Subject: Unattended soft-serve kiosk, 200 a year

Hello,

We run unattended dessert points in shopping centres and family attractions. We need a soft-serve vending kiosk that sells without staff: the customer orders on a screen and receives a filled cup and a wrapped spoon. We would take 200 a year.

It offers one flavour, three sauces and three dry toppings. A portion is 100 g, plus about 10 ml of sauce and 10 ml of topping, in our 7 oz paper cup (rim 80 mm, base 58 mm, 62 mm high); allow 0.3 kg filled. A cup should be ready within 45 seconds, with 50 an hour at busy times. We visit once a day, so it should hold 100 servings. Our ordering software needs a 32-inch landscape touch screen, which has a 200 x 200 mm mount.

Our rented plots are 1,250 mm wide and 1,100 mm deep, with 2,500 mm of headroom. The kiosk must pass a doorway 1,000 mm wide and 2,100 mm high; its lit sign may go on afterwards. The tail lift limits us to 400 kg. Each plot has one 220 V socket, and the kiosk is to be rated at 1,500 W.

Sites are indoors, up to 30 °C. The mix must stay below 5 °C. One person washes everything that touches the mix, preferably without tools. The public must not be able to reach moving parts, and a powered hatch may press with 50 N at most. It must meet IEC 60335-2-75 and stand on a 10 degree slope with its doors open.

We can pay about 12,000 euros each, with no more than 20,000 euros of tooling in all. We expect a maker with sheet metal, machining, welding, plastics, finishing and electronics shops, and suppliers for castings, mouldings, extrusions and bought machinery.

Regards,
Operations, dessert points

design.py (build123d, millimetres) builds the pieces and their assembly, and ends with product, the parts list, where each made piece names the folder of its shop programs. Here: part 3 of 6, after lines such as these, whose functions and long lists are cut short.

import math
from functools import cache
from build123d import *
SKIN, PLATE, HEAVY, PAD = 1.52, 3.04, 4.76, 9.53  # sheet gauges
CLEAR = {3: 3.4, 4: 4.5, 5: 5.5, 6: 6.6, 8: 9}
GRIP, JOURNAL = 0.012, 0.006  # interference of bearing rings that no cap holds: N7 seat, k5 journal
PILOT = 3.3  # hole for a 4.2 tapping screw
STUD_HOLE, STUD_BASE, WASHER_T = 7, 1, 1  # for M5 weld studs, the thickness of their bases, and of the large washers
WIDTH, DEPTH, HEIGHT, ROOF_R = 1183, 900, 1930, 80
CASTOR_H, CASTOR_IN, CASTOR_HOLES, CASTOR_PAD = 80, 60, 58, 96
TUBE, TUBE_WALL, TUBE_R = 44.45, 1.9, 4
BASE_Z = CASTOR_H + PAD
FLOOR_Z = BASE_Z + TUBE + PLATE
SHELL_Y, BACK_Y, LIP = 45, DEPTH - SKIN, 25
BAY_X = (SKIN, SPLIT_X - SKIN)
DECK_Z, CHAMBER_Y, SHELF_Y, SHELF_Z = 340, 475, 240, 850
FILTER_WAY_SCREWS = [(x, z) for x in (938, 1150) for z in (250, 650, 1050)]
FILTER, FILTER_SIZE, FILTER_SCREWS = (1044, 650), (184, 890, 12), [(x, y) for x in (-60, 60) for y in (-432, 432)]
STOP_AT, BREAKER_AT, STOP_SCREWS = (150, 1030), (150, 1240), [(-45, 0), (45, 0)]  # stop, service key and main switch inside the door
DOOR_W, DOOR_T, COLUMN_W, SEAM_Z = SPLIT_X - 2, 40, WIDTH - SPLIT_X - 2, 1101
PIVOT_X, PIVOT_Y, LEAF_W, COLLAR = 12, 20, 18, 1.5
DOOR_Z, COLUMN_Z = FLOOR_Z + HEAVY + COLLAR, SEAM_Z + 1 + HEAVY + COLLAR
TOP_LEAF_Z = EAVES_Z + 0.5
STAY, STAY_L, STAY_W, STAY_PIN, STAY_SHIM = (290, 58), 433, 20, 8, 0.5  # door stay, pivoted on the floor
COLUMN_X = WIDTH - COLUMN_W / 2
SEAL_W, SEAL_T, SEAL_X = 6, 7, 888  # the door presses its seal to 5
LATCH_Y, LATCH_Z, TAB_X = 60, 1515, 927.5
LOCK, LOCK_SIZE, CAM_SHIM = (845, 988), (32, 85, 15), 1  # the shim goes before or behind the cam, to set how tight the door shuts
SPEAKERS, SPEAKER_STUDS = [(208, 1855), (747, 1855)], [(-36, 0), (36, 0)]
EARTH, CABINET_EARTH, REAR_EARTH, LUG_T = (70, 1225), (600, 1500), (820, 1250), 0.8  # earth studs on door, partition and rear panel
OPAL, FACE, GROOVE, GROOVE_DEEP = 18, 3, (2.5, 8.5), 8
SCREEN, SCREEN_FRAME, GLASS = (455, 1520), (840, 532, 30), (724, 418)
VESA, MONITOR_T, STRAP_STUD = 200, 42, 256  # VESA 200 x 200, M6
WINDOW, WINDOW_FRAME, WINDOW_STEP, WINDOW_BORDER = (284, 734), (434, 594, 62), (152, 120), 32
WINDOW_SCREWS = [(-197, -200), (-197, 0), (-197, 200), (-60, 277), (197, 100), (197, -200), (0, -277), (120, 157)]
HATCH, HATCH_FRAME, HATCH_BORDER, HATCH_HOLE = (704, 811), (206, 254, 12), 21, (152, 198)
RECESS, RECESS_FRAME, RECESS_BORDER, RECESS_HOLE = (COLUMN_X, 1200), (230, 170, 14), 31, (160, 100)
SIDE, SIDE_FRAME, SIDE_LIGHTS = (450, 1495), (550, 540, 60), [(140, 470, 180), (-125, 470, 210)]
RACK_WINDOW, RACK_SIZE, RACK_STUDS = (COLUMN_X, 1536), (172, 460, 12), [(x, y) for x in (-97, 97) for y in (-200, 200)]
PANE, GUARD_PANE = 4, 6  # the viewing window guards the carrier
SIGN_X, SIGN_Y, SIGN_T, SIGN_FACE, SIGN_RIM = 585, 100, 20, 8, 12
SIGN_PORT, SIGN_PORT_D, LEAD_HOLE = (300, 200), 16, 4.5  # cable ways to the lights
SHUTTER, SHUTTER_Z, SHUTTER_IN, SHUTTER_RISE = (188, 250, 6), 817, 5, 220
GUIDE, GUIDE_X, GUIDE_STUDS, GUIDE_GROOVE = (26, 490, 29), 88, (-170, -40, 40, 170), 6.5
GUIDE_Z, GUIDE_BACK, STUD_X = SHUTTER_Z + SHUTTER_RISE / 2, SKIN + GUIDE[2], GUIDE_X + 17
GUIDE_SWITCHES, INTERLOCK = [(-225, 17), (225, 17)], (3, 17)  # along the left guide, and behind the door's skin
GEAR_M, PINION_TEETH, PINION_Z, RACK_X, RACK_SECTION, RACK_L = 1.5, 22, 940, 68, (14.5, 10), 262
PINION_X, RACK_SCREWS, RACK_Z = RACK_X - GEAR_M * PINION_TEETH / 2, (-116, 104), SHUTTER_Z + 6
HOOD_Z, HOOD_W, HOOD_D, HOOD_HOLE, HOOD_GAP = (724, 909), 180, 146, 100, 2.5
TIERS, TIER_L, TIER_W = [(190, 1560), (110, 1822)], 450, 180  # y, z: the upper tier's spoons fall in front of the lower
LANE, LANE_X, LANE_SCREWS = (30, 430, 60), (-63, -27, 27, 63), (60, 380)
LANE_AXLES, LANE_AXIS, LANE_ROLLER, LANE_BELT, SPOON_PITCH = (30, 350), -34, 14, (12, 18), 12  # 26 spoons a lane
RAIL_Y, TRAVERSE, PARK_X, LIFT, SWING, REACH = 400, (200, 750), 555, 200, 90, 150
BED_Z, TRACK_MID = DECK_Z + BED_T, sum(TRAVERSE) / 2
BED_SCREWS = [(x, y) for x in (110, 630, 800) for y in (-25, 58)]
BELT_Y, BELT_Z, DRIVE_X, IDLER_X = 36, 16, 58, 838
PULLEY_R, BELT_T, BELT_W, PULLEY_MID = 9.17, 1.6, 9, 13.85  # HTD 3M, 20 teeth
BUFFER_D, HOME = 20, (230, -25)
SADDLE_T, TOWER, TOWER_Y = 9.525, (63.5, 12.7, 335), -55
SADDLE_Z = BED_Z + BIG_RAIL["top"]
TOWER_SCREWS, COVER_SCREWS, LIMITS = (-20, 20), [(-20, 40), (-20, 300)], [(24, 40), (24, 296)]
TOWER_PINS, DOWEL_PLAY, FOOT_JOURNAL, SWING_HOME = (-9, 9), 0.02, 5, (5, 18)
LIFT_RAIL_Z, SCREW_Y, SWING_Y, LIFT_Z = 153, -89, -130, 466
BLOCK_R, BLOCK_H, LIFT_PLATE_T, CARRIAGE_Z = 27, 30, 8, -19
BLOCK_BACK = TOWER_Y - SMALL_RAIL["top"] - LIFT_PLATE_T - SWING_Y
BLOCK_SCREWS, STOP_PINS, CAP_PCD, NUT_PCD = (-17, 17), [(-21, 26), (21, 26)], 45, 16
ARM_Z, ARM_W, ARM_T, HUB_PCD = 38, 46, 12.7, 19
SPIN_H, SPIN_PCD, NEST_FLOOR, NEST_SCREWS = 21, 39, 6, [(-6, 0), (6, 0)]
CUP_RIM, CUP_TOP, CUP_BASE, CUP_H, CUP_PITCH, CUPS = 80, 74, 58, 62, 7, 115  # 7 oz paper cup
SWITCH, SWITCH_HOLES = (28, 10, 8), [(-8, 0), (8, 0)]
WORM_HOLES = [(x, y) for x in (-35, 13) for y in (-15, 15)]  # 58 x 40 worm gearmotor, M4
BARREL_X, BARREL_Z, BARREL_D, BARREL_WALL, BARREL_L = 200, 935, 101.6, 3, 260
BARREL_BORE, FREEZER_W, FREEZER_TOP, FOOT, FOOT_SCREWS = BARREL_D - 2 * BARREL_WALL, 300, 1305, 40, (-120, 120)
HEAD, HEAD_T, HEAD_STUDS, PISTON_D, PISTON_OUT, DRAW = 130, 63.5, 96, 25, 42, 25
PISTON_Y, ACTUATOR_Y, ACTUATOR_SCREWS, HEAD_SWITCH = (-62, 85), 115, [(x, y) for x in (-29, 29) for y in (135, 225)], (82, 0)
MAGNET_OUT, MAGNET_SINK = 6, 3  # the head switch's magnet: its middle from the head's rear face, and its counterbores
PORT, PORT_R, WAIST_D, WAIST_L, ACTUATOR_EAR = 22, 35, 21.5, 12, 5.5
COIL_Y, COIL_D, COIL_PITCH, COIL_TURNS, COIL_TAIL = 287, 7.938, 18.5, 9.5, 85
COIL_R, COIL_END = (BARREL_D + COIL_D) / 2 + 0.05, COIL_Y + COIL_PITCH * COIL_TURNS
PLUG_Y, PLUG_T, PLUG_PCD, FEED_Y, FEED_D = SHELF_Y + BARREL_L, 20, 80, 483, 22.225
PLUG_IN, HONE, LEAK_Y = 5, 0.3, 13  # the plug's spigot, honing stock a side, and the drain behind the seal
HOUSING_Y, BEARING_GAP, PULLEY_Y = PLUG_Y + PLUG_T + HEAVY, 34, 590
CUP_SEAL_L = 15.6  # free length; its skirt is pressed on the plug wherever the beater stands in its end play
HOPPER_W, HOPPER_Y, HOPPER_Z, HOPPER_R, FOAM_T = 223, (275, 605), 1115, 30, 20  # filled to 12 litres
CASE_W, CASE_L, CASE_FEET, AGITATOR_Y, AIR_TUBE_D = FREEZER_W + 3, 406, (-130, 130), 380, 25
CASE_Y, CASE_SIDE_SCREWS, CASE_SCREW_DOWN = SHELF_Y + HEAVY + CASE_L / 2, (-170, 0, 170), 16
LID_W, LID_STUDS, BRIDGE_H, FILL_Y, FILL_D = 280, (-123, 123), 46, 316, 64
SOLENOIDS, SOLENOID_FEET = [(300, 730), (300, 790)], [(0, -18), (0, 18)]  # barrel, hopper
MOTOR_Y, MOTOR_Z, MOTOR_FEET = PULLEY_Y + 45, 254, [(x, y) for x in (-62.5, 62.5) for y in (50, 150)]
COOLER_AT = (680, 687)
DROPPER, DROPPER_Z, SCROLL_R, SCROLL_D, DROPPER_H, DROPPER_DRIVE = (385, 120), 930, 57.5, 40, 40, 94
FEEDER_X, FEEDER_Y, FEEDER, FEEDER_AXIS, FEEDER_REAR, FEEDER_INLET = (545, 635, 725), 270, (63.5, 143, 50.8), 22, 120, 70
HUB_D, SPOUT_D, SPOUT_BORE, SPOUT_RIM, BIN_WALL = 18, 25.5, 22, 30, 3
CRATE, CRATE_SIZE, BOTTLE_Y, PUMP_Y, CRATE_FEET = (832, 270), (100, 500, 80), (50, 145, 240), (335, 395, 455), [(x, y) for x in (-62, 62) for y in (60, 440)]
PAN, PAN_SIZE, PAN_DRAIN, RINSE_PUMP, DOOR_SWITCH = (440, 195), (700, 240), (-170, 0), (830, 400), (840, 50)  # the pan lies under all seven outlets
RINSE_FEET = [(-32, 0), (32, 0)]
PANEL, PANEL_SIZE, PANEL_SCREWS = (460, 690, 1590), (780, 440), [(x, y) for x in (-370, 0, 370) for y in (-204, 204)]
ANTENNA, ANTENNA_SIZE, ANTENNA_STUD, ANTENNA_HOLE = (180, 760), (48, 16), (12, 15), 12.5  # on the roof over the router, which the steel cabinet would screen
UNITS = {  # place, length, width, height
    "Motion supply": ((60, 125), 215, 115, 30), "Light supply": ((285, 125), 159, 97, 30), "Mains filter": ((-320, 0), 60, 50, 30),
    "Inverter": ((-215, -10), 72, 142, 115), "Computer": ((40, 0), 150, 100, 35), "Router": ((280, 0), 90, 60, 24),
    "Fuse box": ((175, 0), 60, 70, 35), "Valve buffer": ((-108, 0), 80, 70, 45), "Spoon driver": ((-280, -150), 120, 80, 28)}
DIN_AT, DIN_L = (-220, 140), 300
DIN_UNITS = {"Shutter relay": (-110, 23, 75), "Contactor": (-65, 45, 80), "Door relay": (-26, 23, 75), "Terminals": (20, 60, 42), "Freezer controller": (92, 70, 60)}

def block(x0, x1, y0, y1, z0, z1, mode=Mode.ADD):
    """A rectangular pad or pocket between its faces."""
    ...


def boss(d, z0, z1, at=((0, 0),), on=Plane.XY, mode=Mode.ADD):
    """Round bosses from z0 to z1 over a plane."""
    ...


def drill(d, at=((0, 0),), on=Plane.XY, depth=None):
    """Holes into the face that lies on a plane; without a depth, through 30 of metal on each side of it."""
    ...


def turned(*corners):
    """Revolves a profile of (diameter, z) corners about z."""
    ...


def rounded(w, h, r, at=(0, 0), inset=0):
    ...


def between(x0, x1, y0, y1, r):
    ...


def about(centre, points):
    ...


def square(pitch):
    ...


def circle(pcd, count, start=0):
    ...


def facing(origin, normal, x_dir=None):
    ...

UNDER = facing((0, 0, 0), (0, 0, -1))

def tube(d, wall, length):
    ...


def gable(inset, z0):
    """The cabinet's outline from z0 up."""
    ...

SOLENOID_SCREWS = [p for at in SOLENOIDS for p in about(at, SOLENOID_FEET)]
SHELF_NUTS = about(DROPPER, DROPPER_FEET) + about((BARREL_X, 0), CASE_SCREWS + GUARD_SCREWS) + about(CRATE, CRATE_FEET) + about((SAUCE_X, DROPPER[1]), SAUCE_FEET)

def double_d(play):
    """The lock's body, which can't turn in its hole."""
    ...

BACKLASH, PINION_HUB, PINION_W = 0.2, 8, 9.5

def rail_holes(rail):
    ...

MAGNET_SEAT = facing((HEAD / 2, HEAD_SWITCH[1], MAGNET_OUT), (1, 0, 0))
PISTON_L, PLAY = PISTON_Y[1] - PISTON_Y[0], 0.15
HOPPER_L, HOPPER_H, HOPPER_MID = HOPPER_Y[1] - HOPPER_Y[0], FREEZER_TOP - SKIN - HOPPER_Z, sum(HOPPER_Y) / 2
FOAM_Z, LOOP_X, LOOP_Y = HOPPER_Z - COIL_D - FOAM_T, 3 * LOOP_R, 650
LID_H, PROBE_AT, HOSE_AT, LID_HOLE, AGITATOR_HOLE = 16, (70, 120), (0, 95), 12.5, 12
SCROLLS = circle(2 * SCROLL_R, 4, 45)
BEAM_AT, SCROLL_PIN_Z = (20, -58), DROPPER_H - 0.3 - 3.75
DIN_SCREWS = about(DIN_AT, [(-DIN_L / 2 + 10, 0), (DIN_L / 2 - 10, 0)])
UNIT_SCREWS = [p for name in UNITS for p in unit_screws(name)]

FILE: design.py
def make_lock_case():
    w, h, out = LOCK_SIZE
    with BuildPart() as part:
        block(-w / 2, w / 2, -h / 2, h / 2, 0, out)
        chamfer(part.edges().filter_by(Axis.X).group_by(Axis.Z)[-1], 7)
        block(-w / 2, w / 2, 14, 15, out - 1.5, out, Mode.SUBTRACT)  # joint of the key cover
        extrude(double_d(0), amount=-DOOR_T)
        drill(16.2, on=Plane.XY.offset(out), depth=out + DOOR_T)
    return part.part


def make_lock_nut():
    with BuildPart() as part:
        with BuildSketch():
            RegularPolygon(13.5, 6, major_radius=False)
        extrude(amount=4)
        drill(22)
    return part.part


CAM_Y = SHELL_Y + PLATE


def make_lock_barrel():
    with BuildPart() as part:
        boss(16, CAM_SHIM - CAM_Y, LOCK_SIZE[2])
        block(-4, 4, -4, 4, -CAM_Y - HEAVY + 0.2, CAM_SHIM - CAM_Y)
        block(-1, 1, -5, 5, 5, LOCK_SIZE[2], Mode.SUBTRACT)
        drill(5, on=UNDER.offset(CAM_Y + HEAVY), depth=12)
    return part.part


def make_monitor():
    with BuildPart() as part:
        block(-375, 375, -222, 222, -MONITOR_T, 0)
        extrude(rounded(*GLASS, 4, inset=1), amount=SKIN + OPAL + 1)
        extrude(rounded(698, 393, 3).moved(Pos(0, 0, SKIN + OPAL + 1)), amount=-0.2, mode=Mode.SUBTRACT)  # active area
        drill(6, square(VESA), UNDER.offset(MONITOR_T), 10)
    return part.part


def make_speaker():
    with BuildPart() as part:
        extrude(rounded(88, 56, 12), amount=3)
        turned((0, 3), (52, 3), (34, 16), (34, 26), (0, 26))
        drill(46, on=UNDER, depth=3)
        drill(STUD_HOLE, SPEAKER_STUDS)
    return part.part


def make_flap_hinge(moving):
    with BuildPart() as part:
        block(-60, 60, *((-18, -3, 0, 1.2) if moving else (3, 16, SKIN, SKIN + 1.2)))
        for k in range(int(moving), 5, 2):
            x = -60 + 24 * k
            boss(5.2, x + 0.1, x + 23.9, on=Plane.YZ)
            block(x + 0.1, x + 23.9, *((-3, 0, 0, 1.2) if moving else (0, 3, SKIN, SKIN + 1.2)))
    return part.part


def make_box(length, w, h):
    with BuildPart() as part:
        block(-length / 2, length / 2, -w / 2, w / 2, 0, h)
    return part.part


def make_switch():
    with BuildPart() as part:
        add(make_box(*SWITCH))
        drill(3.2, SWITCH_HOLES)
    return part.part


def make_magnet():
    with BuildPart() as part:
        add(make_switch())
        drill(6.2, SWITCH_HOLES, Plane.XY.offset(SWITCH[2]), MAGNET_SINK)
    return part.part


def rail_section(rail, length, play=0.0):
    w, h = rail["w"] / 2 + play, rail["h"] + play
    half = [(w, 0), (w, 0.45 * h), (w - 0.12 * h, 0.58 * h), (w - 0.12 * h, 0.68 * h), (w, 0.8 * h), (w, h)]
    with BuildSketch(Plane.YZ.offset(-length / 2)) as section:
        Polygon(*half, *[(-x, y) for x, y in half[::-1]], align=None)
    return section.sketch


def make_rail(rail):
    holes = [(x, 0) for x in rail_holes(rail)]
    with BuildPart() as part:
        extrude(rail_section(rail, rail["length"]), amount=rail["length"])
        drill(rail["screw"] + 0.5, holes)
        drill(1.5 * rail["screw"] + 1.5, holes, Plane.XY.offset(rail["h"]), rail["screw"] + 1.4)
    return part.part


def make_carriage(rail):
    (length, w), top = rail["block"], rail["top"]
    with BuildPart() as part:
        block(-0.33 * length, 0.33 * length, -w / 2, w / 2, 3.5, top)
        block(-length / 2, length / 2, 0.5 - w / 2, w / 2 - 0.5, 3.5, top - 0.6)
        extrude(rail_section(rail, length, 0.06), amount=length, mode=Mode.SUBTRACT)
        drill(rail["screw"], square(rail["holes"]), Plane.XY.offset(top), rail["screw"] + 1.5)
    return part.part


def make_stepper(side, length, pitch, pilot, tapped):
    """Flange on z = 0, body above it."""
    with BuildPart() as part:
        block(-side / 2, side / 2, -side / 2, side / 2, 0, length)
        chamfer(part.edges().filter_by(Axis.Z), 3)
        boss(pilot, -1.6, 0)
        if tapped:
            drill(3, square(pitch), UNDER, 6)
        else:
            drill(5, square(pitch))
            boss(13, 5, length, square(pitch + 2), mode=Mode.SUBTRACT)
        drill(8.1, on=UNDER.offset(1.6), depth=21.6)
    return part.part


def make_shaft(d, z0, z1, flat=0):
    with BuildPart() as part:
        boss(d, z0, z1)
        if flat:
            block(d / 2 - d / 8, d, -d, d, z1 - flat, z1, Mode.SUBTRACT)
    return part.part


def make_lead_screw():  # its end is turned below the thread's root, so the nut runs on over it
    journal = FOOT_JOURNAL + JOURNAL
    with BuildPart() as part:
        turned((0, -350), (journal - 0.6, -350), (journal, -349.7), (journal, -TOWER[2] - SADDLE_T), (7, -TOWER[2] - SADDLE_T), (8, -343.5), (8, 20), (0, 20))
    return part.part


def make_coupling():
    with BuildPart() as part:
        add(tube(25, 8.5, 30))
        drill(4, [(0, 6), (0, 24)], facing((12.5, 0, 0), (1, 0, 0)), 12.5)
    return part.part


def make_lead_nut():
    with BuildPart() as part:
        turned((8.1, -10), (10.2, -10), (10.2, 0), (22, 0), (22, 3.5), (10.2, 3.5), (10.2, 5), (8.1, 5))
        drill(CLEAR[3], circle(NUT_PCD, 4, 45))
    return part.part


def make_planetary(motor):
    d, gear, end = motor["d"], motor["gear"], motor["gear"] + motor["can"]
    with BuildPart() as part:
        turned((0, -end), (d - 4, -end), (d - 4, 10 - end), (d - 0.4, 10 - end), (d - 0.4, -gear), (d, -gear), (d, 0), (motor["boss"], 0), (motor["boss"], 2), (0, 2))
        drill(3, circle(motor["pcd"], 4, 45), depth=6)
        drill(motor["shaft"] + 0.1, on=Plane.XY.offset(2), depth=10)
    return part.part


def make_worm_motor():
    with BuildPart() as part:
        extrude(between(-40, 18, -20, 20, 3), amount=-33)
        boss(31.5, -92, -40, [(0, -16.5)], Plane.YZ)
        boss(12.6, -95, -92, [(0, -16.5)], Plane.YZ)
        boss(13, 0, 1)
        drill(4, WORM_HOLES, depth=6)
        drill(8.1, on=Plane.XY.offset(1), depth=31)
    return part.part


def make_toothed_pulley(idler=False, r=PULLEY_R, teeth=20, hub=HUB_D, bore=8):
    """HTD 3M: the hub's end on z = 0. A set screw holds it on a shaft of 8, a cross pin on a larger one."""
    with BuildPart() as part:
        with BuildSketch(Plane.XY.offset(8.7)):
            Circle(r)
            with PolarLocations(r - 0.3, teeth):
                Circle(0.95, mode=Mode.SUBTRACT)
        extrude(amount=10.3)
        boss(round(2 * r + 5), 7.5, 8.7)
        boss(round(2 * r + 5), 19, 20.2)
        if not idler:
            boss(hub, 0, 7.5)
            drill(3, on=facing((hub / 2, 0, 3.75), (1, 0, 0)), depth=hub if bore > 8 else hub / 2)
        drill(bore + 0.1 * idler)
    return part.part


def make_beater_pulley(r, bore, key_w, key_top):
    """HTD 5M for a 25 mm belt, keyed."""
    with BuildPart() as part:
        if r > 50:
            turned((bore, 0), (55, 0), (55, 21), (2 * r - 20, 21), (2 * r - 20, 10), (2 * r, 10), (2 * r, 40), (2 * r - 20, 40), (2 * r - 20, 29), (55, 29), (55, 40), (bore, 40))
            drill(62, circle(r * 1.13, 6))
        else:
            turned((bore, 5), (32, 5), (32, 9), (44, 9), (44, 11), (2 * r, 11), (2 * r, 39), (44, 39), (44, 41), (32, 41), (32, 45), (bore, 45))
        block(0, key_top, -key_w / 2, key_w / 2, 0, 45, Mode.SUBTRACT)
    return part.part


def make_key():
    with BuildPart() as part:
        with BuildSketch(Plane.YZ):
            SlotOverall(28, 8, rotation=90)
        extrude(amount=7)
    return part.part


def make_belt(wheels, t, w):
    """An endless belt round wheels (x, y, radius) that are listed anticlockwise, with a negative radius where a roller bears on its back; its teeth are left off."""
    def loop(more):
        normals = [math.atan2(b[1] - a[1], b[0] - a[0]) - math.acos((a[2] - b[2]) / math.dist(a[:2], b[:2])) for a, b in zip(wheels, wheels[1:] + wheels[:1])]
        rim = lambda wheel, a: (wheel[0] + (wheel[2] + more) * math.cos(a), wheel[1] + (wheel[2] + more) * math.sin(a))
        with BuildSketch() as sketch:
            with BuildLine():
                for k, wheel in enumerate(wheels):
                    a, b = normals[k - 1], normals[k]
                    middle = a + (b - a) % math.tau / 2 - math.pi * (wheel[2] < 0)
                    ThreePointArc(rim(wheel, a), rim(wheel, middle), rim(wheel, b))
                    Line(rim(wheel, b), rim(wheels[(k + 1) % len(wheels)], b))
            make_face()
        return sketch.sketch

    with BuildPart() as part:
        extrude(loop(t) - loop(0), amount=w / 2, both=True)
    return part.part


def make_buffer():
    with BuildPart() as part:
        turned((0, -10), (6, -10), (6, 0), (BUFFER_D, 0), (BUFFER_D, 24), (0, 24))
    return part.part


def make_star_knob():
    with BuildPart() as part:
        with BuildSketch(Plane.XY.offset(14)) as star:
            Circle(19)
            with PolarLocations(20, 6):
                Circle(6.5, mode=Mode.SUBTRACT)
            fillet(star.vertices(), 2)
        extrude(amount=12)
        boss(18, 0, 14)
        drill(8, on=UNDER, depth=22)
    return part.part


def make_actuator():
    with BuildPart() as part:
        block(-22, 22, ACTUATOR_Y, ACTUATOR_Y + 130, 0, PISTON_OUT + 20)
        fillet(part.edges().filter_by(Axis.Y).group_by(Axis.Z)[-1], 16)
        drill(12.1, on=facing((0, ACTUATOR_Y, PISTON_OUT), (0, -1, 0)), depth=70)
        block(-36, 36, ACTUATOR_Y, ACTUATOR_Y + 130, 0, ACTUATOR_EAR)
        drill(CLEAR[5], ACTUATOR_SCREWS)
    return part.part


def make_actuator_rod():
    with BuildPart() as part:
        boss(12, 0, ACTUATOR_Y + 70 - DRAW - PISTON_Y[1] + 18)
        drill(5.1, on=facing((0, 0, 9), (0, 1, 0)))
    return part.part


def make_draw_pin():
    with BuildPart() as part:
        turned((0, -25), (4, -25), (5, -24.5), (5, 0), (8, 0), (8, 6), (16, 6), (16, 12), (0, 12))
    return part.part


def make_cup_seal():
    with BuildPart() as part:
        turned((21.5, 0), (30, 0), (30, 7), (38, CUP_SEAL_L - 1.3), (38, CUP_SEAL_L), (34, CUP_SEAL_L), (26, 7.5), (21.5, 7.5))  # stretched 3% on the shaft
    return part.part


def make_hose_nipple():
    with BuildPart() as part:
        turned((4, -6), (6, -6), (6, 0), (10, 0), (10, 5), (6, 5), (6, 17), (4, 17))
    return part.part


def make_freezer_foam():
    """Poured in a jig round barrel, feed tube and hopper; its origin lies on the floor under the barrel's axis."""
    axis, half = facing((0, 0, BARREL_Z), (0, 1, 0)), HOPPER_W / 2
    with BuildPart() as part:
        block(-80, 80, SHELF_Y + HEAVY, PLUG_Y + PLUG_T, SHELF_Z + 11, FOAM_Z)
        block(-half - FOAM_T, half + FOAM_T, HOPPER_Y[0] - FOAM_T, HOPPER_Y[1] + FOAM_T, FOAM_Z, FREEZER_TOP - SKIN)
        block(-half, half, HOPPER_Y[0] - SKIN, HOPPER_Y[1] + SKIN, HOPPER_Z - COIL_D, FREEZER_TOP, Mode.SUBTRACT)
        boss(BARREL_D, SHELF_Y, HOUSING_Y, on=axis, mode=Mode.SUBTRACT)
        boss(2 * COIL_R + COIL_D + 0.2, COIL_Y - COIL_D, COIL_END + COIL_D, on=axis, mode=Mode.SUBTRACT)
        boss(18, SHELF_Y, SHELF_Y + 18, square(HEAD_STUDS), axis, Mode.SUBTRACT)
        boss(FEED_D, BARREL_Z, HOPPER_Z, [(0, FEED_Y)], mode=Mode.SUBTRACT)
        boss(13, SHELF_Z, BARREL_Z, [(0, PLUG_Y + LEAK_Y)], mode=Mode.SUBTRACT)
        boss(13, 0, 80, [(COIL_Y, BARREL_Z - COIL_R), (COIL_END, BARREL_Z + COIL_R), (COIL_Y - 20, BARREL_Z)], Plane.YZ, Mode.SUBTRACT)  # the coil's tails and the probe
        boss(COIL_D + 1, HOPPER_Y[1], LOOP_Y, [(x, COIL_D / 2 + BARREL_Z - HOPPER_Z) for x in (-LOOP_X, LOOP_X)], axis, Mode.SUBTRACT)
    return part.part


def make_solenoid_valve():
    """Flow along x."""
    with BuildPart() as part:
        extrude(rounded(24, 48, 4), amount=2)
        block(-18, 18, -10, 10, 2, 26)
        boss(9, -35, 35, [(0, 14)], Plane.YZ)
        extrude(rounded(38, 26, 5).moved(Pos(0, 0, 26)), amount=42)
        drill(CLEAR[4], SOLENOID_FEET)
    return part.part


def make_pressure_regulator():
    with BuildPart() as part:
        turned((0, -110), (10, -110), (10, -95), (28, -85), (28, -20), (12, -12), (12, 8), (COIL_D + 0.1, 8), (COIL_D + 0.1, 0), (0, 0))
    return part.part


def make_spray_nozzle():
    with BuildPart() as part:
        turned((0, -30), (8, -30), (12, -26), (12, -24), (7, -22), (12, -20), (12, 0), (20, 0), (20, 14), (6, 14), (6, 26), (0, 26))
    return part.part


def make_float_switch():
    with BuildPart() as part:
        turned((0, -50), (20, -50), (20, -25), (8, -25), (8, -6), (24, -6), (24, 0), (32, 0), (32, 12), (0, 12))
    return part.part


def lane_loop(r):
    with BuildSketch(Plane.YZ) as sketch, Locations((sum(LANE_AXLES) / 2, LANE_AXIS)):
        SlotCenterToCenter(LANE_AXLES[1] - LANE_AXLES[0], 2 * r)
    return sketch.sketch


def make_spoon_lane():
    """Spine, cheeks, nose and gearmotor box."""
    (w, length, h), inner = LANE, LANE_BELT[1] / 2 + 1
    with BuildPart() as part:
        extrude(lane_loop(LANE_ROLLER + 8), amount=w / 2, both=True)
        block(-w / 2, w / 2, LANE_AXLES[0], length, LANE_AXIS, 0)
        block(-w / 2, w / 2, LANE_AXLES[1], length, 10 - h, 0)
        extrude(lane_loop(LANE_ROLLER + LANE_BELT[0] + 1), amount=inner, both=True, mode=Mode.SUBTRACT)
        boss(2 * LANE_ROLLER, -inner, inner, [(LANE_AXLES[0], LANE_AXIS)], Plane.YZ)
        drill(6.2, [(LANE_AXLES[1], LANE_AXIS)], Plane.YZ)
        drill(4, [(0, y) for y in LANE_SCREWS], depth=6.5)
    return part.part


def make_spoon_belt():
    """Each slit grips a spoon's wrapper, and opens as it goes round the nose."""
    t, w = LANE_BELT
    with BuildPart() as part:
        extrude(lane_loop(LANE_ROLLER + t) - lane_loop(LANE_ROLLER), amount=w / 2, both=True)
        with Locations((0, sum(LANE_AXLES) / 2, LANE_AXIS - LANE_ROLLER - t)), GridLocations(1, SPOON_PITCH, 1, 26):
            Box(w, 0.4, 1.5 * t, mode=Mode.SUBTRACT)
    return part.part


def make_spoon_roller():
    with BuildPart() as part:
        boss(2 * LANE_ROLLER, -LANE_BELT[1] / 2 - 0.8, LANE_BELT[1] / 2 + 0.8, [(LANE_AXLES[1], LANE_AXIS)], Plane.YZ)
        boss(6, -LANE[0] / 2, LANE[0] / 2, [(LANE_AXLES[1], LANE_AXIS)], Plane.YZ)
    return part.part


def make_door_seal():
    """Runs up the wall's lip, clear of the door's swinging corner, along the roof and down the mullion."""
    with BuildPart() as part:
        extrude(gable(0, DOOR_Z) - gable(SEAL_W, 0), amount=SEAL_T)
        block(SEAL_X, WIDTH, 0, HEIGHT, 0, SEAL_T, Mode.SUBTRACT)
        for x in (LIP - SEAL_W, SEAL_X):
            block(x, x + SEAL_W, DOOR_Z, HEIGHT, 0, SEAL_T)
        extrude(gable(0, DOOR_Z), amount=SEAL_T, mode=Mode.INTERSECT)
        block(0, LIP - SEAL_W, 0, HEIGHT, 0, SEAL_T, Mode.SUBTRACT)
        block(0, PIVOT_X + LEAF_W / 2, TOP_LEAF_Z, TOP_LEAF_Z + HEAVY, 0, SEAL_T, Mode.SUBTRACT)
    return part.part


def make_expansion_valve():
    with BuildPart() as part:
        turned((0, -34), (10, -34), (10, -28), (20, -28), (20, -6), (12, -6), (12, 8), (COIL_D + 0.1, 8), (COIL_D + 0.1, 0), (0, 0))
        boss(16, 0, 24, [(0, -17)], Plane.YZ)
        boss(36, 24, 31, [(0, -17)], Plane.YZ)
    return part.part


def make_probe():
    with BuildPart() as part:
        turned((0, -170), (5, -170), (5, -6), (12, -6), (12, 0), (16, 0), (16, 12), (0, 12))
    return part.part


def make_cup():
    with BuildPart() as part:
        turned((0, 5), (CUP_BASE - 0.6, 5), (CUP_BASE - 1.6, 0), (CUP_BASE, 0), (CUP_TOP, CUP_H - 3), (CUP_RIM, CUP_H - 3), (CUP_RIM, CUP_H), (CUP_TOP - 1, CUP_H), (CUP_BASE, 5.6), (0, 5.6))
    return part.part


def make_cup_stack():
    """The lowest rim lies on z = 0."""
    rims = [c for k in range(2, CUPS) for c in ((CUP_TOP, CUP_PITCH * k - 2), (CUP_RIM, CUP_PITCH * k + 1.5))]
    with BuildPart() as part:
        first = [c for z in (0, CUP_PITCH) for c in ((CUP_TOP, z), (CUP_RIM, z), (CUP_RIM, z + 3), (CUP_TOP, z + 3))]
        turned((0, 3 - CUP_H), (CUP_BASE, 3 - CUP_H), *first, *rims, (CUP_TOP - 1, rims[-1][1]), (CUP_BASE, rims[-1][1] - 55), (0, rims[-1][1] - 55))
    return part.part


def make_bottle():
    with BuildPart() as part:
        turned((0, 0), (70, 0), (74, 3), (74, 265), (36, 295), (40, 295), (40, 313), (8, 313), (8, 321), (0, 321))
    return part.part


def make_sauce_pump():
    with BuildPart() as part:
        extrude(rounded(66, 40, 10), amount=3)
        boss(40, 3, 24)
        boss(28, -45, 0)
        drill(CLEAR[4], [(-26, 0), (26, 0)])
    return part.part


def make_rinse_pump():
    with BuildPart() as part:
        extrude(rounded(80, 50, 6), amount=4)
        boss(44, -55, 35, [(0, 25)], Plane.XZ)
        block(-24, 24, -60, -30, 4, 50)
        drill(CLEAR[4], RINSE_FEET)
    return part.part

def make_can(size, necks, ports=()):
    w, length, h = size
    with BuildPart() as part:
        extrude(rounded(w, length, 25), amount=h)
        boss(50, h, h + 16, necks)
        extrude(rounded(w, length, 25, inset=2).moved(Pos(0, 0, 2)), amount=h - 4, mode=Mode.SUBTRACT)
        drill(44, necks, Plane.XY.offset(h + 16), 20)
        if ports:
            drill(25, ports, Plane.XY.offset(h), 4)
    return part.part


def make_drip_pan():
    with BuildPart() as part:
        extrude(rounded(*PAN_SIZE, 30), amount=1)
        extrude(rounded(*PAN_SIZE, 34, inset=12), amount=-40)
        boss(16, -52, -40, [PAN_DRAIN])
        extrude(rounded(*PAN_SIZE, 34, inset=13).moved(Pos(0, 0, 1)), amount=-40, mode=Mode.SUBTRACT)
        drill(13, [PAN_DRAIN], Plane.XY.offset(-40))
    return part.part


def make_unit(name):
    """A cased electrical unit with two mounting ears, cooling slots and a step for the terminals along its lower edge."""
    _, length, w, h = UNITS[name]
    with BuildPart() as part:
        add(make_box(length, w, h))
        block(-length / 2 - 12, length / 2 + 12, -12, 12, 0, 2)
        block(8 - length / 2, length / 2 - 8, -w / 2, 12 - w / 2, h - 10, h, Mode.SUBTRACT)
        with Locations((0, 6, h)), GridLocations(10, 1, int(length // 10) - 2, 1):
            Box(4, w - 30, 2, mode=Mode.SUBTRACT)
        drill(CLEAR[4], [(-length / 2 - 6, 0), (length / 2 + 6, 0)])
    return part.part


def make_din_rail():  # EN 60715, 35 x 7.5
    half = [(13.5, 0), (13.5, 6.5), (17.5, 6.5), (17.5, 7.5), (12.5, 7.5), (12.5, 1)]
    with BuildPart() as part:
        with BuildSketch(Plane.YZ):
            Polygon(*half, *[(-x, y) for x, y in half[::-1]], align=None)
        extrude(amount=DIN_L / 2, both=True)
        drill(CLEAR[4], [(x - DIN_AT[0], 0) for x, _ in DIN_SCREWS])
    return part.part


def make_din_unit(name):
    _, w, h = DIN_UNITS[name]
    with BuildPart() as part:
        block(-w / 2, w / 2, -42, 42, 4, 0.7 * h)
        block(-w / 2, w / 2, -22, 22, 4, h)
        block(-w / 2, w / 2, -17.5, 17.5, 6.5, 7.5, Mode.SUBTRACT)
        block(-w / 2, w / 2, -16.9, 16.9, 4, 6.5, Mode.SUBTRACT)
    return part.part


def make_air_filter():
    w, h, t = FILTER_SIZE
    with BuildPart() as part:
        extrude(rounded(w, h, 20), amount=t)
        extrude(rounded(w - 12, h - 54, 10), amount=t - 1, mode=Mode.SUBTRACT)
        drill(PILOT, FILTER_SCREWS)
    return part.part


def make_gland():
    with BuildPart() as part:
        turned((11, -10), (20, -10), (20, 0), (27, 0), (27, 6), (24, 6), (24, 22), (16, 27), (11, 27))
    return part.part


def make_gland_nut():
    with BuildPart() as part:
        with BuildSketch():
            RegularPolygon(13, 6, major_radius=False)
        extrude(amount=5)
        drill(20)
    return part.part


def make_antenna():
    (d, h), (stud, length) = ANTENNA_SIZE, ANTENNA_STUD
    with BuildPart() as part:
        turned((0, -length), (stud - 1, -length), (stud, 0.5 - length), (stud, 0), (d, 0), (d, h), (0, h))
        fillet(part.edges().group_by(Axis.Z)[-1], h / 2)
    return part.part


def make_antenna_nut():
    with BuildPart() as part:
        with BuildSketch():
            RegularPolygon(9, 6, major_radius=False)
        extrude(amount=4)
        drill(ANTENNA_STUD[0])
    return part.part


def make_grommet(hole, t, wall=2):
    bore = hole - 2 * wall
    with BuildPart() as part:
        turned((bore, -t - 2), (hole + 1, -t - 2), (hole + 3, -t), (hole, -t), (hole, 0), (hole + 6, 0), (hole + 6, 2), (bore, 2))
    return part.part


def control_box(h, hole):
    extrude(rounded(68, 110, 6), amount=h)
    extrude(rounded(106, 22, 4), amount=3)
    drill(hole, STOP_SCREWS)


def make_stop_station():
    with BuildPart() as part:
        control_box(53, CLEAR[4])
        boss(29, 53, 72, [(0, 24), (0, -26)])
        boss(40, 72, 86, [(0, 24)])
        block(-1, 1, -36, -16, 72, 88)  # service key
    return part.part


def make_breaker_box():
    with BuildPart() as part:
        control_box(80, CLEAR[5])
        block(-22, 22, -28, 28, 80, 92)  # flap over the toggle
    return part.part


def make_lead_grommet():
    with BuildPart() as part:
        turned((3.2, -SKIN - 1), (5.2, -SKIN - 1), (5.8, -SKIN), (LEAD_HOLE, -SKIN), (LEAD_HOLE, 0), (7.5, 0), (7.5, 1.5), (3.2, 1.5))
    return part.part


def make_ring_lug():
    with BuildPart() as part:
        boss(10, 0, LUG_T)
        block(-2, 2, 0, 20, 0, LUG_T)
        block(-2, 2, 12, 20, 0, 4)
        drill(5.3)
    return part.part


COOLER_W = 380  # frame width, across the air
COOLER_D = 450  # frame depth, along the air
COOLER_H = 310  # height
COOLER_HX = 350  # between the mounting holes across the air
COOLER_HY = 390  # between the mounting holes along the air
COOLER_HOLE = 8.5  # mounting hole
COOLER_FAN = 254  # fan diameter
COOLER_POT_A = 225  # compressor pot across the air
COOLER_POT_B = 175  # compressor pot along the air
COOLER_POT_H = 210  # compressor pot's height
COOLER_SUCTION = 9.5  # suction tube
COOLER_LIQUID = 6.4  # liquid tube


def cooler_pipe(points, d):
    with BuildPart() as pipe:
        with BuildLine() as path:
            FilletPolyline(*points, radius=12)
        with BuildSketch(Plane(path.line @ 0, z_dir=path.line % 0)):
            Circle(d / 2)
        sweep(path=path.line)
    return pipe.part


def make_cooler_frame():
    low = (Align.CENTER, Align.MIN, Align.MIN)
    front, mid = -COOLER_D / 2, COOLER_H / 2 + 10  # the air inlet; the fan's height
    with BuildPart() as frame:
        with Locations((0, front, 18)):  # a folded tray on two feet
            Box(COOLER_W - 60, COOLER_D, 2, align=low)
        with Locations((COOLER_W / 2 - 31, front, 0), (31 - COOLER_W / 2, front, 0)):
            Box(2, COOLER_D, 20, align=low)
        with Locations((COOLER_W / 2 - 16, front, 0), (16 - COOLER_W / 2, front, 0)):
            Box(32, COOLER_D, 2, align=low)
        with GridLocations(COOLER_HX, COOLER_HY, 2, 2):
            Cylinder(COOLER_HOLE / 2, 10, mode=Mode.SUBTRACT)
        with Locations((0, front + 8, 20)):  # the condenser's fins
            Box(COOLER_W - 80, 60, COOLER_H - 20, align=low)
        with Locations((0, front + 8, mid)):
            with GridLocations(6, 1, int((COOLER_W - 90) / 6), 1):
                Box(3, 8, COOLER_H - 30, mode=Mode.SUBTRACT)
        with Locations(*[Location((s * (COOLER_W / 2 - 40), front + y, z), (90, 0, 0)) for s in (-1, 1) for y in (24, 52) for z in range(55, int(COOLER_H) - 20, 50)]):
            Torus(12.5, 4.7)  # the tube's return bends
        with Locations((0, front + 68, 20)):  # the fan's shroud
            Box(COOLER_W - 80, 20, COOLER_H - 20, align=low)
        with Locations((0, front + 68, 21.5)):
            Box(COOLER_W - 83, 18.5, COOLER_H - 23, align=low, mode=Mode.SUBTRACT)
        with Locations(Location((0, front + 100.5, mid), (90, 0, 0))):
            Cylinder(COOLER_FAN / 2 + 5.5, 28)
            Cylinder(COOLER_FAN / 2 + 4, 32, mode=Mode.SUBTRACT)
        with Locations(Location((0, front + 116, mid), (0, 45, 0)), Location((0, front + 116, mid), (0, -45, 0))):  # the motor's bracket
            Box(COOLER_FAN + 10, 3, 14)
        with Locations(Location((0, front + 137, mid), (90, 0, 0))):  # the fan's motor and shaft
            Cylinder(38, 45)
        with Locations(Location((0, front + 102, mid), (90, 0, 0))):
            Cylinder(3, 30)
    return frame.part


def make_cooler_fan():
    with BuildPart() as fan:
        with PolarLocations(0, 5):
            with Locations(Location((COOLER_FAN / 4 + 8, 0, 0), (32, 0, 0))):
                Box(COOLER_FAN / 2 - 16, COOLER_FAN * 0.2, 1.5)
        Cylinder(COOLER_FAN / 2, 40, mode=Mode.INTERSECT)
        Cylinder(24, 22)
        Cylinder(3.1, 60, mode=Mode.SUBTRACT)
    return Part() + Location((0, 100 - COOLER_D / 2, COOLER_H / 2 + 10), (90, 0, 0)) * fan.part


def make_cooler_compressor():
    with BuildPart() as compressor:
        y = 172 - COOLER_D / 2 + COOLER_POT_B / 2
        with BuildSketch(Plane((0, y, 36))):
            Ellipse(COOLER_POT_A / 2, COOLER_POT_B / 2)
        extrude(amount=COOLER_POT_H)
        fillet(compressor.edges().group_by(Axis.Z)[0] + compressor.edges().group_by(Axis.Z)[-1], 0.18 * COOLER_POT_B)
        with BuildSketch(Plane((0, y, 36 + 0.4 * COOLER_POT_H))):  # the weld between the two shells
            Ellipse(COOLER_POT_A / 2 + 3, COOLER_POT_B / 2 + 3)
        extrude(amount=5)
        with Locations((0, y, 34.5)):  # the foot plate on four rubber feet
            Box(COOLER_POT_A - 10, COOLER_POT_B - 10, 3)
        with Locations((0, y, 29)):
            with GridLocations(COOLER_POT_A - 32, COOLER_POT_B - 32, 2, 2):
                Cylinder(10, 18)
        with Locations((0, y + COOLER_POT_B / 2 + 6, 36 + 0.62 * COOLER_POT_H)):  # the terminal box
            Box(62, 40, 56)
        fillet(compressor.faces().sort_by(Axis.Y)[-1].edges(), 4)
    return compressor.part


def make_cooler_pipes():
    side, pot, back = COOLER_W / 2 - 13, 172 - COOLER_D / 2 + COOLER_POT_B / 2, COOLER_D / 2
    with BuildPart() as pipes:
        add(cooler_pipe([(-COOLER_POT_A / 2, pot, 130), (-side, pot, 130), (-side, 38 - COOLER_D / 2, 130), (40 - COOLER_W / 2, 38 - COOLER_D / 2, 130)], COOLER_LIQUID))  # hot gas to the condenser
        add(cooler_pipe([(40 - COOLER_W / 2, 38 - COOLER_D / 2, 80), (-side, 38 - COOLER_D / 2, 80), (-side, back, 80)], COOLER_LIQUID))  # liquid out, through the drier
        with Locations(Location((-side, pot - 20, 80), (90, 0, 0))):
            Cylinder(10, 90)
        add(cooler_pipe([(COOLER_POT_A / 2, pot, 140), (side, pot, 140), (side, back, 140)], COOLER_SUCTION))  # suction in
    return pipes.part


IEC_H = 80  # shaft height
IEC_A = 125  # foot holes' spacing across the shaft
IEC_B = 100  # foot holes' spacing along the shaft
IEC_C = 50  # shaft's shoulder to the first foot holes
IEC_K = 10  # foot holes
IEC_HA = 10  # foot thickness
IEC_D = 19  # shaft diameter
IEC_E = 40  # shaft length from its shoulder
IEC_F = 6  # key width
IEC_GA = 21.5  # shaft's underside to the key's top
IEC_KEY = 30  # key length
IEC_TAP = 6  # centre thread in the shaft's end
IEC_AC = 156  # housing diameter over the fins
IEC_LB = 237  # length behind the shaft's shoulder
IEC_AD = 124  # axis to the top of the terminal box
IEC_BOX = 98  # terminal box width and length


def on_its_feet(part):
    return part.moved(Plane(origin=(0, 0, IEC_H), x_dir=(0, 1, 0), z_dir=(1, 0, 0)).location)  # drawn upright, then laid on its feet


def make_iec_housing():
    front, back = -0.14 * IEC_AC, -IEC_LB + 0.4 * IEC_AC  # the finned part
    with BuildPart() as housing:
        with Locations((0, 0, front)):
            Cylinder(IEC_AC * 0.44, front - back, align=(Align.CENTER, Align.CENTER, Align.MAX))
            Cylinder(IEC_AC * 0.48, IEC_AC * 0.12, align=(Align.CENTER, Align.CENTER, Align.MAX))  # front shield
            Cylinder(IEC_AC * 0.46, IEC_AC * 0.09, align=(Align.CENTER, Align.CENTER, Align.MIN))
            Cylinder(IEC_AC * 0.2, -front - 1, align=(Align.CENTER, Align.CENTER, Align.MIN))  # bearing seat
        long = IEC_B + 3 * IEC_K
        with Locations((0, -IEC_H, -IEC_C - IEC_B / 2)):
            with Locations((IEC_A / 2 + 1.4 * IEC_K, 0, 0)):
                Box(IEC_A / 2 + 1.4 * IEC_K - 0.26 * IEC_AC, IEC_HA, long, align=(Align.MAX, Align.MIN, Align.CENTER))  # feet
            with Locations((-IEC_A / 2 - 1.4 * IEC_K, 0, 0)):
                Box(IEC_A / 2 + 1.4 * IEC_K - 0.26 * IEC_AC, IEC_HA, long, align=(Align.MIN, Align.MIN, Align.CENTER))
            with Locations((0.3 * IEC_AC, 0, 0), (-0.3 * IEC_AC, 0, 0)):
                Box(0.08 * IEC_AC, IEC_H - 0.25 * IEC_AC, long, align=(Align.CENTER, Align.MIN, Align.CENTER))
        with Locations(*[Location((x, -IEC_H, z), (90, 0, 0)) for x in (-IEC_A / 2, IEC_A / 2) for z in (-IEC_C, -IEC_C - IEC_B)]):
            Cylinder(IEC_K / 2, 3 * IEC_HA, mode=Mode.SUBTRACT)
        with Locations((0, IEC_AD - 1, front - IEC_BOX * 0.62)):
            Box(IEC_BOX, IEC_AD - IEC_AC * 0.4, IEC_BOX, align=(Align.CENTER, Align.MAX, Align.CENTER))  # terminal box
        with Locations((0, IEC_AD - 4, front - IEC_BOX * 0.62)):
            Box(IEC_BOX + 4, 8, IEC_BOX + 4)  # its lid
            with GridLocations(IEC_BOX - 10, 0.1, 2, 1):
                with Locations((0, 4, IEC_BOX / 2 - 5), (0, 4, 5 - IEC_BOX / 2)):
                    Box(6, 2, 6, mode=Mode.SUBTRACT)  # screws, sunk
        with Locations(Location((IEC_BOX / 2, (IEC_AD + IEC_AC / 2) / 2 - 4, front - IEC_BOX * 0.62), (0, 90, 0))):
            Cylinder(IEC_AD * 0.08, 6)  # cable entry, plugged
        Cylinder(IEC_D / 2 + 0.1, 3 * IEC_LB, mode=Mode.SUBTRACT)
        with Locations((0, 0, (front + back) / 2)):
            Cylinder(0.22 * IEC_AC + 0.5, (front - back) / 2 + 6, mode=Mode.SUBTRACT)  # the rotor's room
        with BuildSketch(Plane.XY.offset(front)):
            with PolarLocations(IEC_AC * 0.45, 36):
                Rectangle(IEC_AC * 0.1, IEC_AC * 0.018)
        extrude(amount=back - front)  # cooling fins
    return on_its_feet(housing.part)


def make_iec_cowl():
    with BuildPart() as cowl:
        with Locations((0, 0, -IEC_LB)):
            Cylinder(IEC_AC / 2, IEC_AC * 0.4, align=(Align.CENTER, Align.CENTER, Align.MIN))
        fillet(cowl.edges().group_by(Axis.Z)[0], IEC_AC * 0.05)
        with Locations((0, 0, 3 - IEC_LB)):
            Cylinder(IEC_AC * 0.47, IEC_AC, align=(Align.CENTER, Align.CENTER, Align.MIN), mode=Mode.SUBTRACT)
        with BuildSketch(Plane.XY.offset(-IEC_LB)):
            for k in (0.36, 0.3, 0.24, 0.18, 0.12):
                Circle(IEC_AC * (k + 0.018))
                Circle(IEC_AC * (k - 0.018), mode=Mode.SUBTRACT)
            with PolarLocations(0, 3):
                Rectangle(IEC_AC, IEC_AC * 0.04, mode=Mode.SUBTRACT)  # spokes
        extrude(amount=4, mode=Mode.SUBTRACT)  # air grille
    return on_its_feet(cowl.part)


def make_iec_shaft():
    with BuildPart() as shaft:
        with Locations((0, 0, IEC_E)):
            Cylinder(IEC_D / 2, IEC_E + IEC_LB - 0.1 * IEC_AC, align=(Align.CENTER, Align.CENTER, Align.MAX))
        chamfer(shaft.edges().group_by(Axis.Z)[-1], IEC_D * 0.05)
        with Locations((0, IEC_GA - IEC_D / 2, IEC_E / 2)):
            Box(IEC_F, IEC_D / 2, IEC_KEY, align=(Align.CENTER, Align.MAX, Align.CENTER))  # key
        with Locations((0, 0, IEC_E)):
            Cylinder(IEC_TAP / 2, 4 * IEC_TAP, mode=Mode.SUBTRACT)
        with Locations((0, 0, 0.13 * IEC_AC - IEC_LB / 2)):
            Cylinder(0.22 * IEC_AC, IEC_LB / 2 - 0.27 * IEC_AC)  # rotor
        with Locations((0, 0, -IEC_LB + 0.2 * IEC_AC)):
            Cylinder(IEC_AC * 0.1, IEC_AC * 0.16)  # fan
            with PolarLocations(IEC_AC * 0.22, 7):
                Box(IEC_AC * 0.28, 3, IEC_AC * 0.16)
    return on_its_feet(shaft.part)


LATCH_D = 10  # body's thread
LATCH_PITCH = 1  # thread pitch, fine
LATCH_PIN = 5  # pin diameter, hardened, -0.02 to -0.05
LATCH_TRAVEL = 5  # the pin stands out by, and draws back by
LATCH_THREAD = 17  # thread length under the hexagon
LATCH_AF = 13  # hexagon across flats
LATCH_HEX = 6  # hexagon height
LATCH_KNOB = 21  # knob diameter
LATCH_KNOBH = 20  # knob height


def make_latch_body():
    with BuildPart() as body:
        Cylinder(LATCH_D / 2, LATCH_THREAD, align=(Align.CENTER, Align.CENTER, Align.MAX))
        chamfer(body.edges().group_by(Axis.Z)[0], 0.6 * LATCH_PITCH)
        with BuildSketch():
            RegularPolygon(LATCH_AF / 2, 6, major_radius=False)
        extrude(amount=LATCH_HEX)
        Cylinder(LATCH_PIN / 2 + 0.03, 4 * LATCH_THREAD, mode=Mode.SUBTRACT)
    return body.part


def make_latch_plunger():
    low, r = LATCH_HEX + 0.3, LATCH_KNOB / 2  # the knob's underside
    with BuildPart() as plunger:
        with Locations((0, 0, -LATCH_THREAD - LATCH_TRAVEL)):
            Cylinder(LATCH_PIN / 2, LATCH_THREAD + LATCH_TRAVEL + low + 1, align=(Align.CENTER, Align.CENTER, Align.MIN))
        chamfer(plunger.edges().group_by(Axis.Z)[0], 0.08 * LATCH_PIN)
        with BuildSketch(Plane.XZ):
            with BuildLine():
                neck = Spline((0.62 * r, low), (0.94 * r, low + 0.55 * LATCH_KNOBH), tangents=((-0.1, 1), (1, 0.9)))
                rim = ThreePointArc(neck @ 1, (r, low + 0.65 * LATCH_KNOBH), (0.93 * r, low + 0.76 * LATCH_KNOBH))
                crown = Spline(rim @ 1, (0, low + LATCH_KNOBH), tangents=((-0.6, 0.5), (-1, 0)))
                Polyline(crown @ 1, (0, low), neck @ 0)
            make_face()
        revolve(axis=Axis.Z)
    return plunger.part


# ======== Where the groups stand ========

FLIP, FACE_ON, FACE_BACK, OUTWARD = Rot(180, 0, 0), Rot(90, 0, 0), Rot(90, 180, 0), Rot(0, 90, 0)


def front(x, z, out=0):
    """A place on the front, facing the customer."""
    return Pos(x, -out, z) * FACE_ON


def inside(at, out=0):
    """A place on the inner face of a door, facing into the cabinet."""
    return front(*at, -SKIN - out) * FLIP


def side(x, y=0, z=0):
    """A place facing right."""
    return Plane((x, y, z), (0, 1, 0), (1, 0, 0)).location


def aft(y):
    """A place on the freezer's axis, facing the rear."""
    return Pos(BARREL_X, y, BARREL_Z) * FACE_BACK


def on(frame, points, z=0, turn=Location()):
    return [frame * Pos(x, y, z) * turn for x, y in points]


def radial(frame, r, z):
    """A set screw on a hub's +x side, with its top r from the axis."""
    return frame * Pos(r, 0, z) * OUTWARD


RAIL_Z = BASE_Z + TUBE / 2
CASTORS = [Pos(x, y, 0) * Rot(0, 0, a) for x, y, a in ((CASTOR_IN, CASTOR_IN, 0), (WIDTH - CASTOR_IN, CASTOR_IN, 90), (WIDTH - CASTOR_IN, DEPTH - CASTOR_IN, 180), (CASTOR_IN, DEPTH - CASTOR_IN, 270))]
LEAVES = [(PIVOT_X, FLOOR_Z), (PIVOT_X, TOP_LEAF_Z), (WIDTH - PIVOT_X, TOP_LEAF_Z), (WIDTH - PIVOT_X, SEAM_Z + 1)]
LUG_Z, FLAP_Z = TOP_LEAF_Z + HEAVY + COLLAR + 0.5, RECESS[1] + 66
STAY_FOOT = Pos(*STAY, FLOOR_Z)
STAY_AT = STAY_FOOT * Pos(0, 0, STAY_SHIM) * Rot(0, 0, math.degrees(math.asin((PIVOT_Y - STAY[1]) / STAY_L)))
SLIDER_AT = STAY_AT * Pos(STAY_L, 0, HEAVY)
FLAP_AT = front(COLUMN_X, FLAP_Z, -2 * SKIN - 1.2)
LATCH_AT = Pos(BAY_X[1], LATCH_Y, LATCH_Z) * Rot(0, -90, 0)
SIGN_AT, SIDE_AT = front(SIGN_X, HEIGHT, -SIGN_Y), side(WIDTH, *SIDE)
STRAPS = [front(SCREEN[0] + x, SCREEN[1], -2 * SKIN - MONITOR_T) * FLIP for x in (-VESA / 2, VESA / 2)]
STRAP_STUDS = about(SCREEN, [(x, y) for x in (-VESA / 2, VESA / 2) for y in (-STRAP_STUD, STRAP_STUD)])
PINION_AT = front(HATCH[0] + PINION_X, PINION_Z, -SHUTTER_IN - SHUTTER[2] - RACK_SECTION[1] - PINION_HUB)
RACK_AT = front(HATCH[0] + RACK_X, RACK_Z, -SHUTTER_IN - SHUTTER[2])
BED = Pos(0, RAIL_Y, BED_Z)
STAND_AT, IDLER_AT = BED * Pos(DRIVE_X, BELT_Y, 0), BED * Pos(IDLER_X, BELT_Y, 0)
DRIVE_PULLEY = STAND_AT * Pos(0, 0, BELT_Z + PULLEY_MID) * FLIP
SADDLE = Pos(PARK_X, RAIL_Y, SADDLE_Z)
TOWER_AT = SADDLE * Pos(0, TOWER_Y, SADDLE_T) * FACE_ON
COVER_AT = SADDLE * Pos(0, TOWER_Y + TOWER[1] + SKIN, SADDLE_T)
CAP_AT = SADDLE * Pos(0, SCREW_Y, SADDLE_T + TOWER[2])
LIFT_RAIL = TOWER_AT * Pos(0, LIFT_RAIL_Z, 0) * Rot(0, 0, 90)
LIFT_AT = Pos(PARK_X, RAIL_Y + SWING_Y, LIFT_Z)
LIFT_PLATE_AT, NUT_AT = LIFT_AT * Pos(0, BLOCK_BACK, 0) * FACE_BACK, LIFT_AT * Pos(0, SCREW_Y - SWING_Y, BLOCK_H)
SPIN_AT = LIFT_AT * Pos(0, -REACH, ARM_Z - SPIN_H)
HEAD_AT = front(BARREL_X, BARREL_Z, -SHELF_Y)
HEAD_MAGNET = HEAD_AT * MAGNET_SEAT.location
NOZZLE_Y = SHELF_Y - PISTON_OUT
PISTON_AT = Pos(BARREL_X, NOZZLE_Y, BARREL_Z + PISTON_Y[0])
NOZZLE_AT, AIR_TUBE_AT = Pos(BARREL_X, NOZZLE_Y, BARREL_Z - HEAD / 2), Pos(BARREL_X, FEED_Y, HOPPER_Z + SKIN)
DRAW_EYE = PISTON_AT * Pos(0, 0, PISTON_L - 9) * FACE_ON
MOTOR_BASE, MOTOR_SEAT = Pos(BARREL_X, MOTOR_Y, 0), MOTOR_Z - IEC_H  # the motor stands on jack nuts, which tension its belt
MOTOR_AT = MOTOR_BASE * Pos(0, 0, MOTOR_SEAT) * Rot(0, 0, -90)
COOLER = Pos(*COOLER_AT, FLOOR_Z + PAD) * Rot(0, 0, 90)
LID_AT = Pos(BARREL_X, HOPPER_MID, FREEZER_TOP + LID_H)
BRIDGE_AT, CASE_TOP = Pos(BARREL_X, AGITATOR_Y, FREEZER_TOP + LID_H + BRIDGE_H), Pos(BARREL_X, AGITATOR_Y, FREEZER_TOP)
CASE_SIDES = [Pos(BARREL_X, CASE_Y, SHELF_Z) * Rot(0, 0, a) * side(-CASE_W / 2) for a in (0, 180)]
LOOP_Z, NIPPLE_AT = HOPPER_Z - COIL_D / 2, Pos(BARREL_X, PLUG_Y + LEAK_Y, BARREL_Z - BARREL_D / 2 + 0.3) * FLIP
LANES = [Pos(COLUMN_X + x, y, z - PLATE) for y, z in TIERS for x in LANE_X]
DROP = Pos(*DROPPER, DROPPER_Z)
DROP_PULLEYS = [DROP * Pos(x, y, DROPPER_H - 0.3) * Rot(0, 0, a) * FLIP for (x, y), a in zip(SCROLLS + [(0, DROPPER_DRIVE)], (45, 135, 225, 315, 180))]
FEEDERS = [Pos(x, FEEDER_Y, SHELF_Z) for x in FEEDER_X]
FEEDER_REARS = [at * Pos(0, FEEDER_REAR, FEEDER_AXIS) * FACE_BACK for at in FEEDERS]
BINS = [at * Pos(0, FEEDER_INLET, FEEDER[2]) for at in FEEDERS]
WORMS = [at * Pos(0, 0, PLATE) * Rot(0, 0, -90) * FLIP for at in FEEDER_REARS] + [  # the three feeders, then agitator and dropper
    BRIDGE_AT * Rot(0, 0, -90) * FLIP, DROP * Pos(0, DROPPER_DRIVE, DROPPER_H + PLATE) * Rot(0, 0, 180) * FLIP]
SHUTTER_WORM = front(HATCH[0] + PINION_X, PINION_Z, -GUIDE_BACK - PLATE)
CRATE_AT = Pos(*CRATE, SHELF_Z + CRATE_SIZE[2])
PANEL_AT = Pos(PANEL[0], PANEL[1] + PLATE, PANEL[2]) * FACE_BACK
JUNCTION = (75, 1110)
SWITCHES = {  # name: places
    "Home switch": [BED * Pos(*HOME, 0)],
    "Lift switch": on(TOWER_AT, LIMITS, 0, Rot(0, 0, 90)),
    "Swing switch": [LIFT_AT * side(-BLOCK_R, *SWING_HOME) * FLIP * Rot(0, 0, 90)],
    "Head switch": on(HEAD_AT, [HEAD_SWITCH], 0, Rot(0, 0, 90)),
    "Cup beam": [DROP * Pos(BEAM_AT[0], SHELF_Y + 10 - DROPPER[1] - HEAVY, BEAM_AT[1]) * FACE_ON],
    "Shutter switch": [side(HATCH[0] - GUIDE_X, SKIN + back, GUIDE_Z + y) * Rot(0, 0, 90) for y, back in GUIDE_SWITCHES],
    "Shutter interlock": [side(HATCH[0] - GUIDE_X, SKIN + INTERLOCK[1], GUIDE_Z + INTERLOCK[0]) * Rot(0, 0, 90)],
    "Hand beam": [Pos(HATCH[0], GUIDE_BACK + 60, HOOD_Z[1] + PLATE)],
    "Door switch": [Pos(*DOOR_SWITCH, FLOOR_Z)]}
ON_GUIDE = ("Shutter switch", "Shutter interlock")


def guide_studs(*rows):
    return [(HATCH[0] + x, GUIDE_Z + GUIDE_STUDS[k]) for k in rows for x in (-STUD_X, STUD_X)]


SPEAKER_POINTS, PANE_STUDS = [p for at in SPEAKERS for p in about(at, SPEAKER_STUDS)], about(RACK_WINDOW, RACK_STUDS)
STATION, BREAKER = side(BAY_X[1], *STOP_AT) * FLIP, side(BAY_X[1], *BREAKER_AT) * FLIP
DOOR_WASHERS = [inside(p, out) for points, out in ((STRAP_STUDS, STUD_BASE + SKIN), (SPEAKER_POINTS, STUD_BASE + 3), (guide_studs(0, 1, 3), GUIDE[2]), (guide_studs(2), GUIDE[2] + PLATE)) for p in points]
PANE_WASHERS, WINDOW_WASHERS = [inside(p, STUD_BASE + PANE) for p in PANE_STUDS], [inside(p, GUARD_PANE) for p in about(WINDOW, WINDOW_SCREWS)]
EARTHS = [inside(EARTH), side(BAY_X[1], *CABINET_EARTH) * FLIP, front(*REAR_EARTH, -DEPTH - STUD_BASE) * Rot(0, 0, 180)]
FASTENERS = {  # name: standard, places; those that turn or shake are set with medium threadlocker, but not the thumb screws and the one on the stirrer's rod, which come out for washing
    "Floor nut": ("CLINCH M4", on(Pos(*RINSE_PUMP, FLOOR_Z), RINSE_FEET, -PLATE, FLIP)),
    "Deck nut": ("CLINCH M6", on(Pos(0, RAIL_Y, DECK_Z), BED_SCREWS, -PLATE, FLIP)),
    "Shelf nut": ("CLINCH M6", on(Pos(0, 0, SHELF_Z), SHELF_NUTS, -PLATE, FLIP)),
    "Valve nut": ("CLINCH M4", on(Pos(0, 0, SHELF_Z), SOLENOID_SCREWS, -PLATE, FLIP)),
    "Back nut": ("CLINCH M4", on(front(0, 0), FILTER_WAY_SCREWS, -BACK_Y)),
    "Bearer nut": ("CLINCH M6", on(PANEL_AT, PANEL_SCREWS, -2 * PLATE, FLIP)),
    "Unit nut": ("CLINCH M4", on(PANEL_AT, UNIT_SCREWS + DIN_SCREWS, -PLATE, FLIP)),
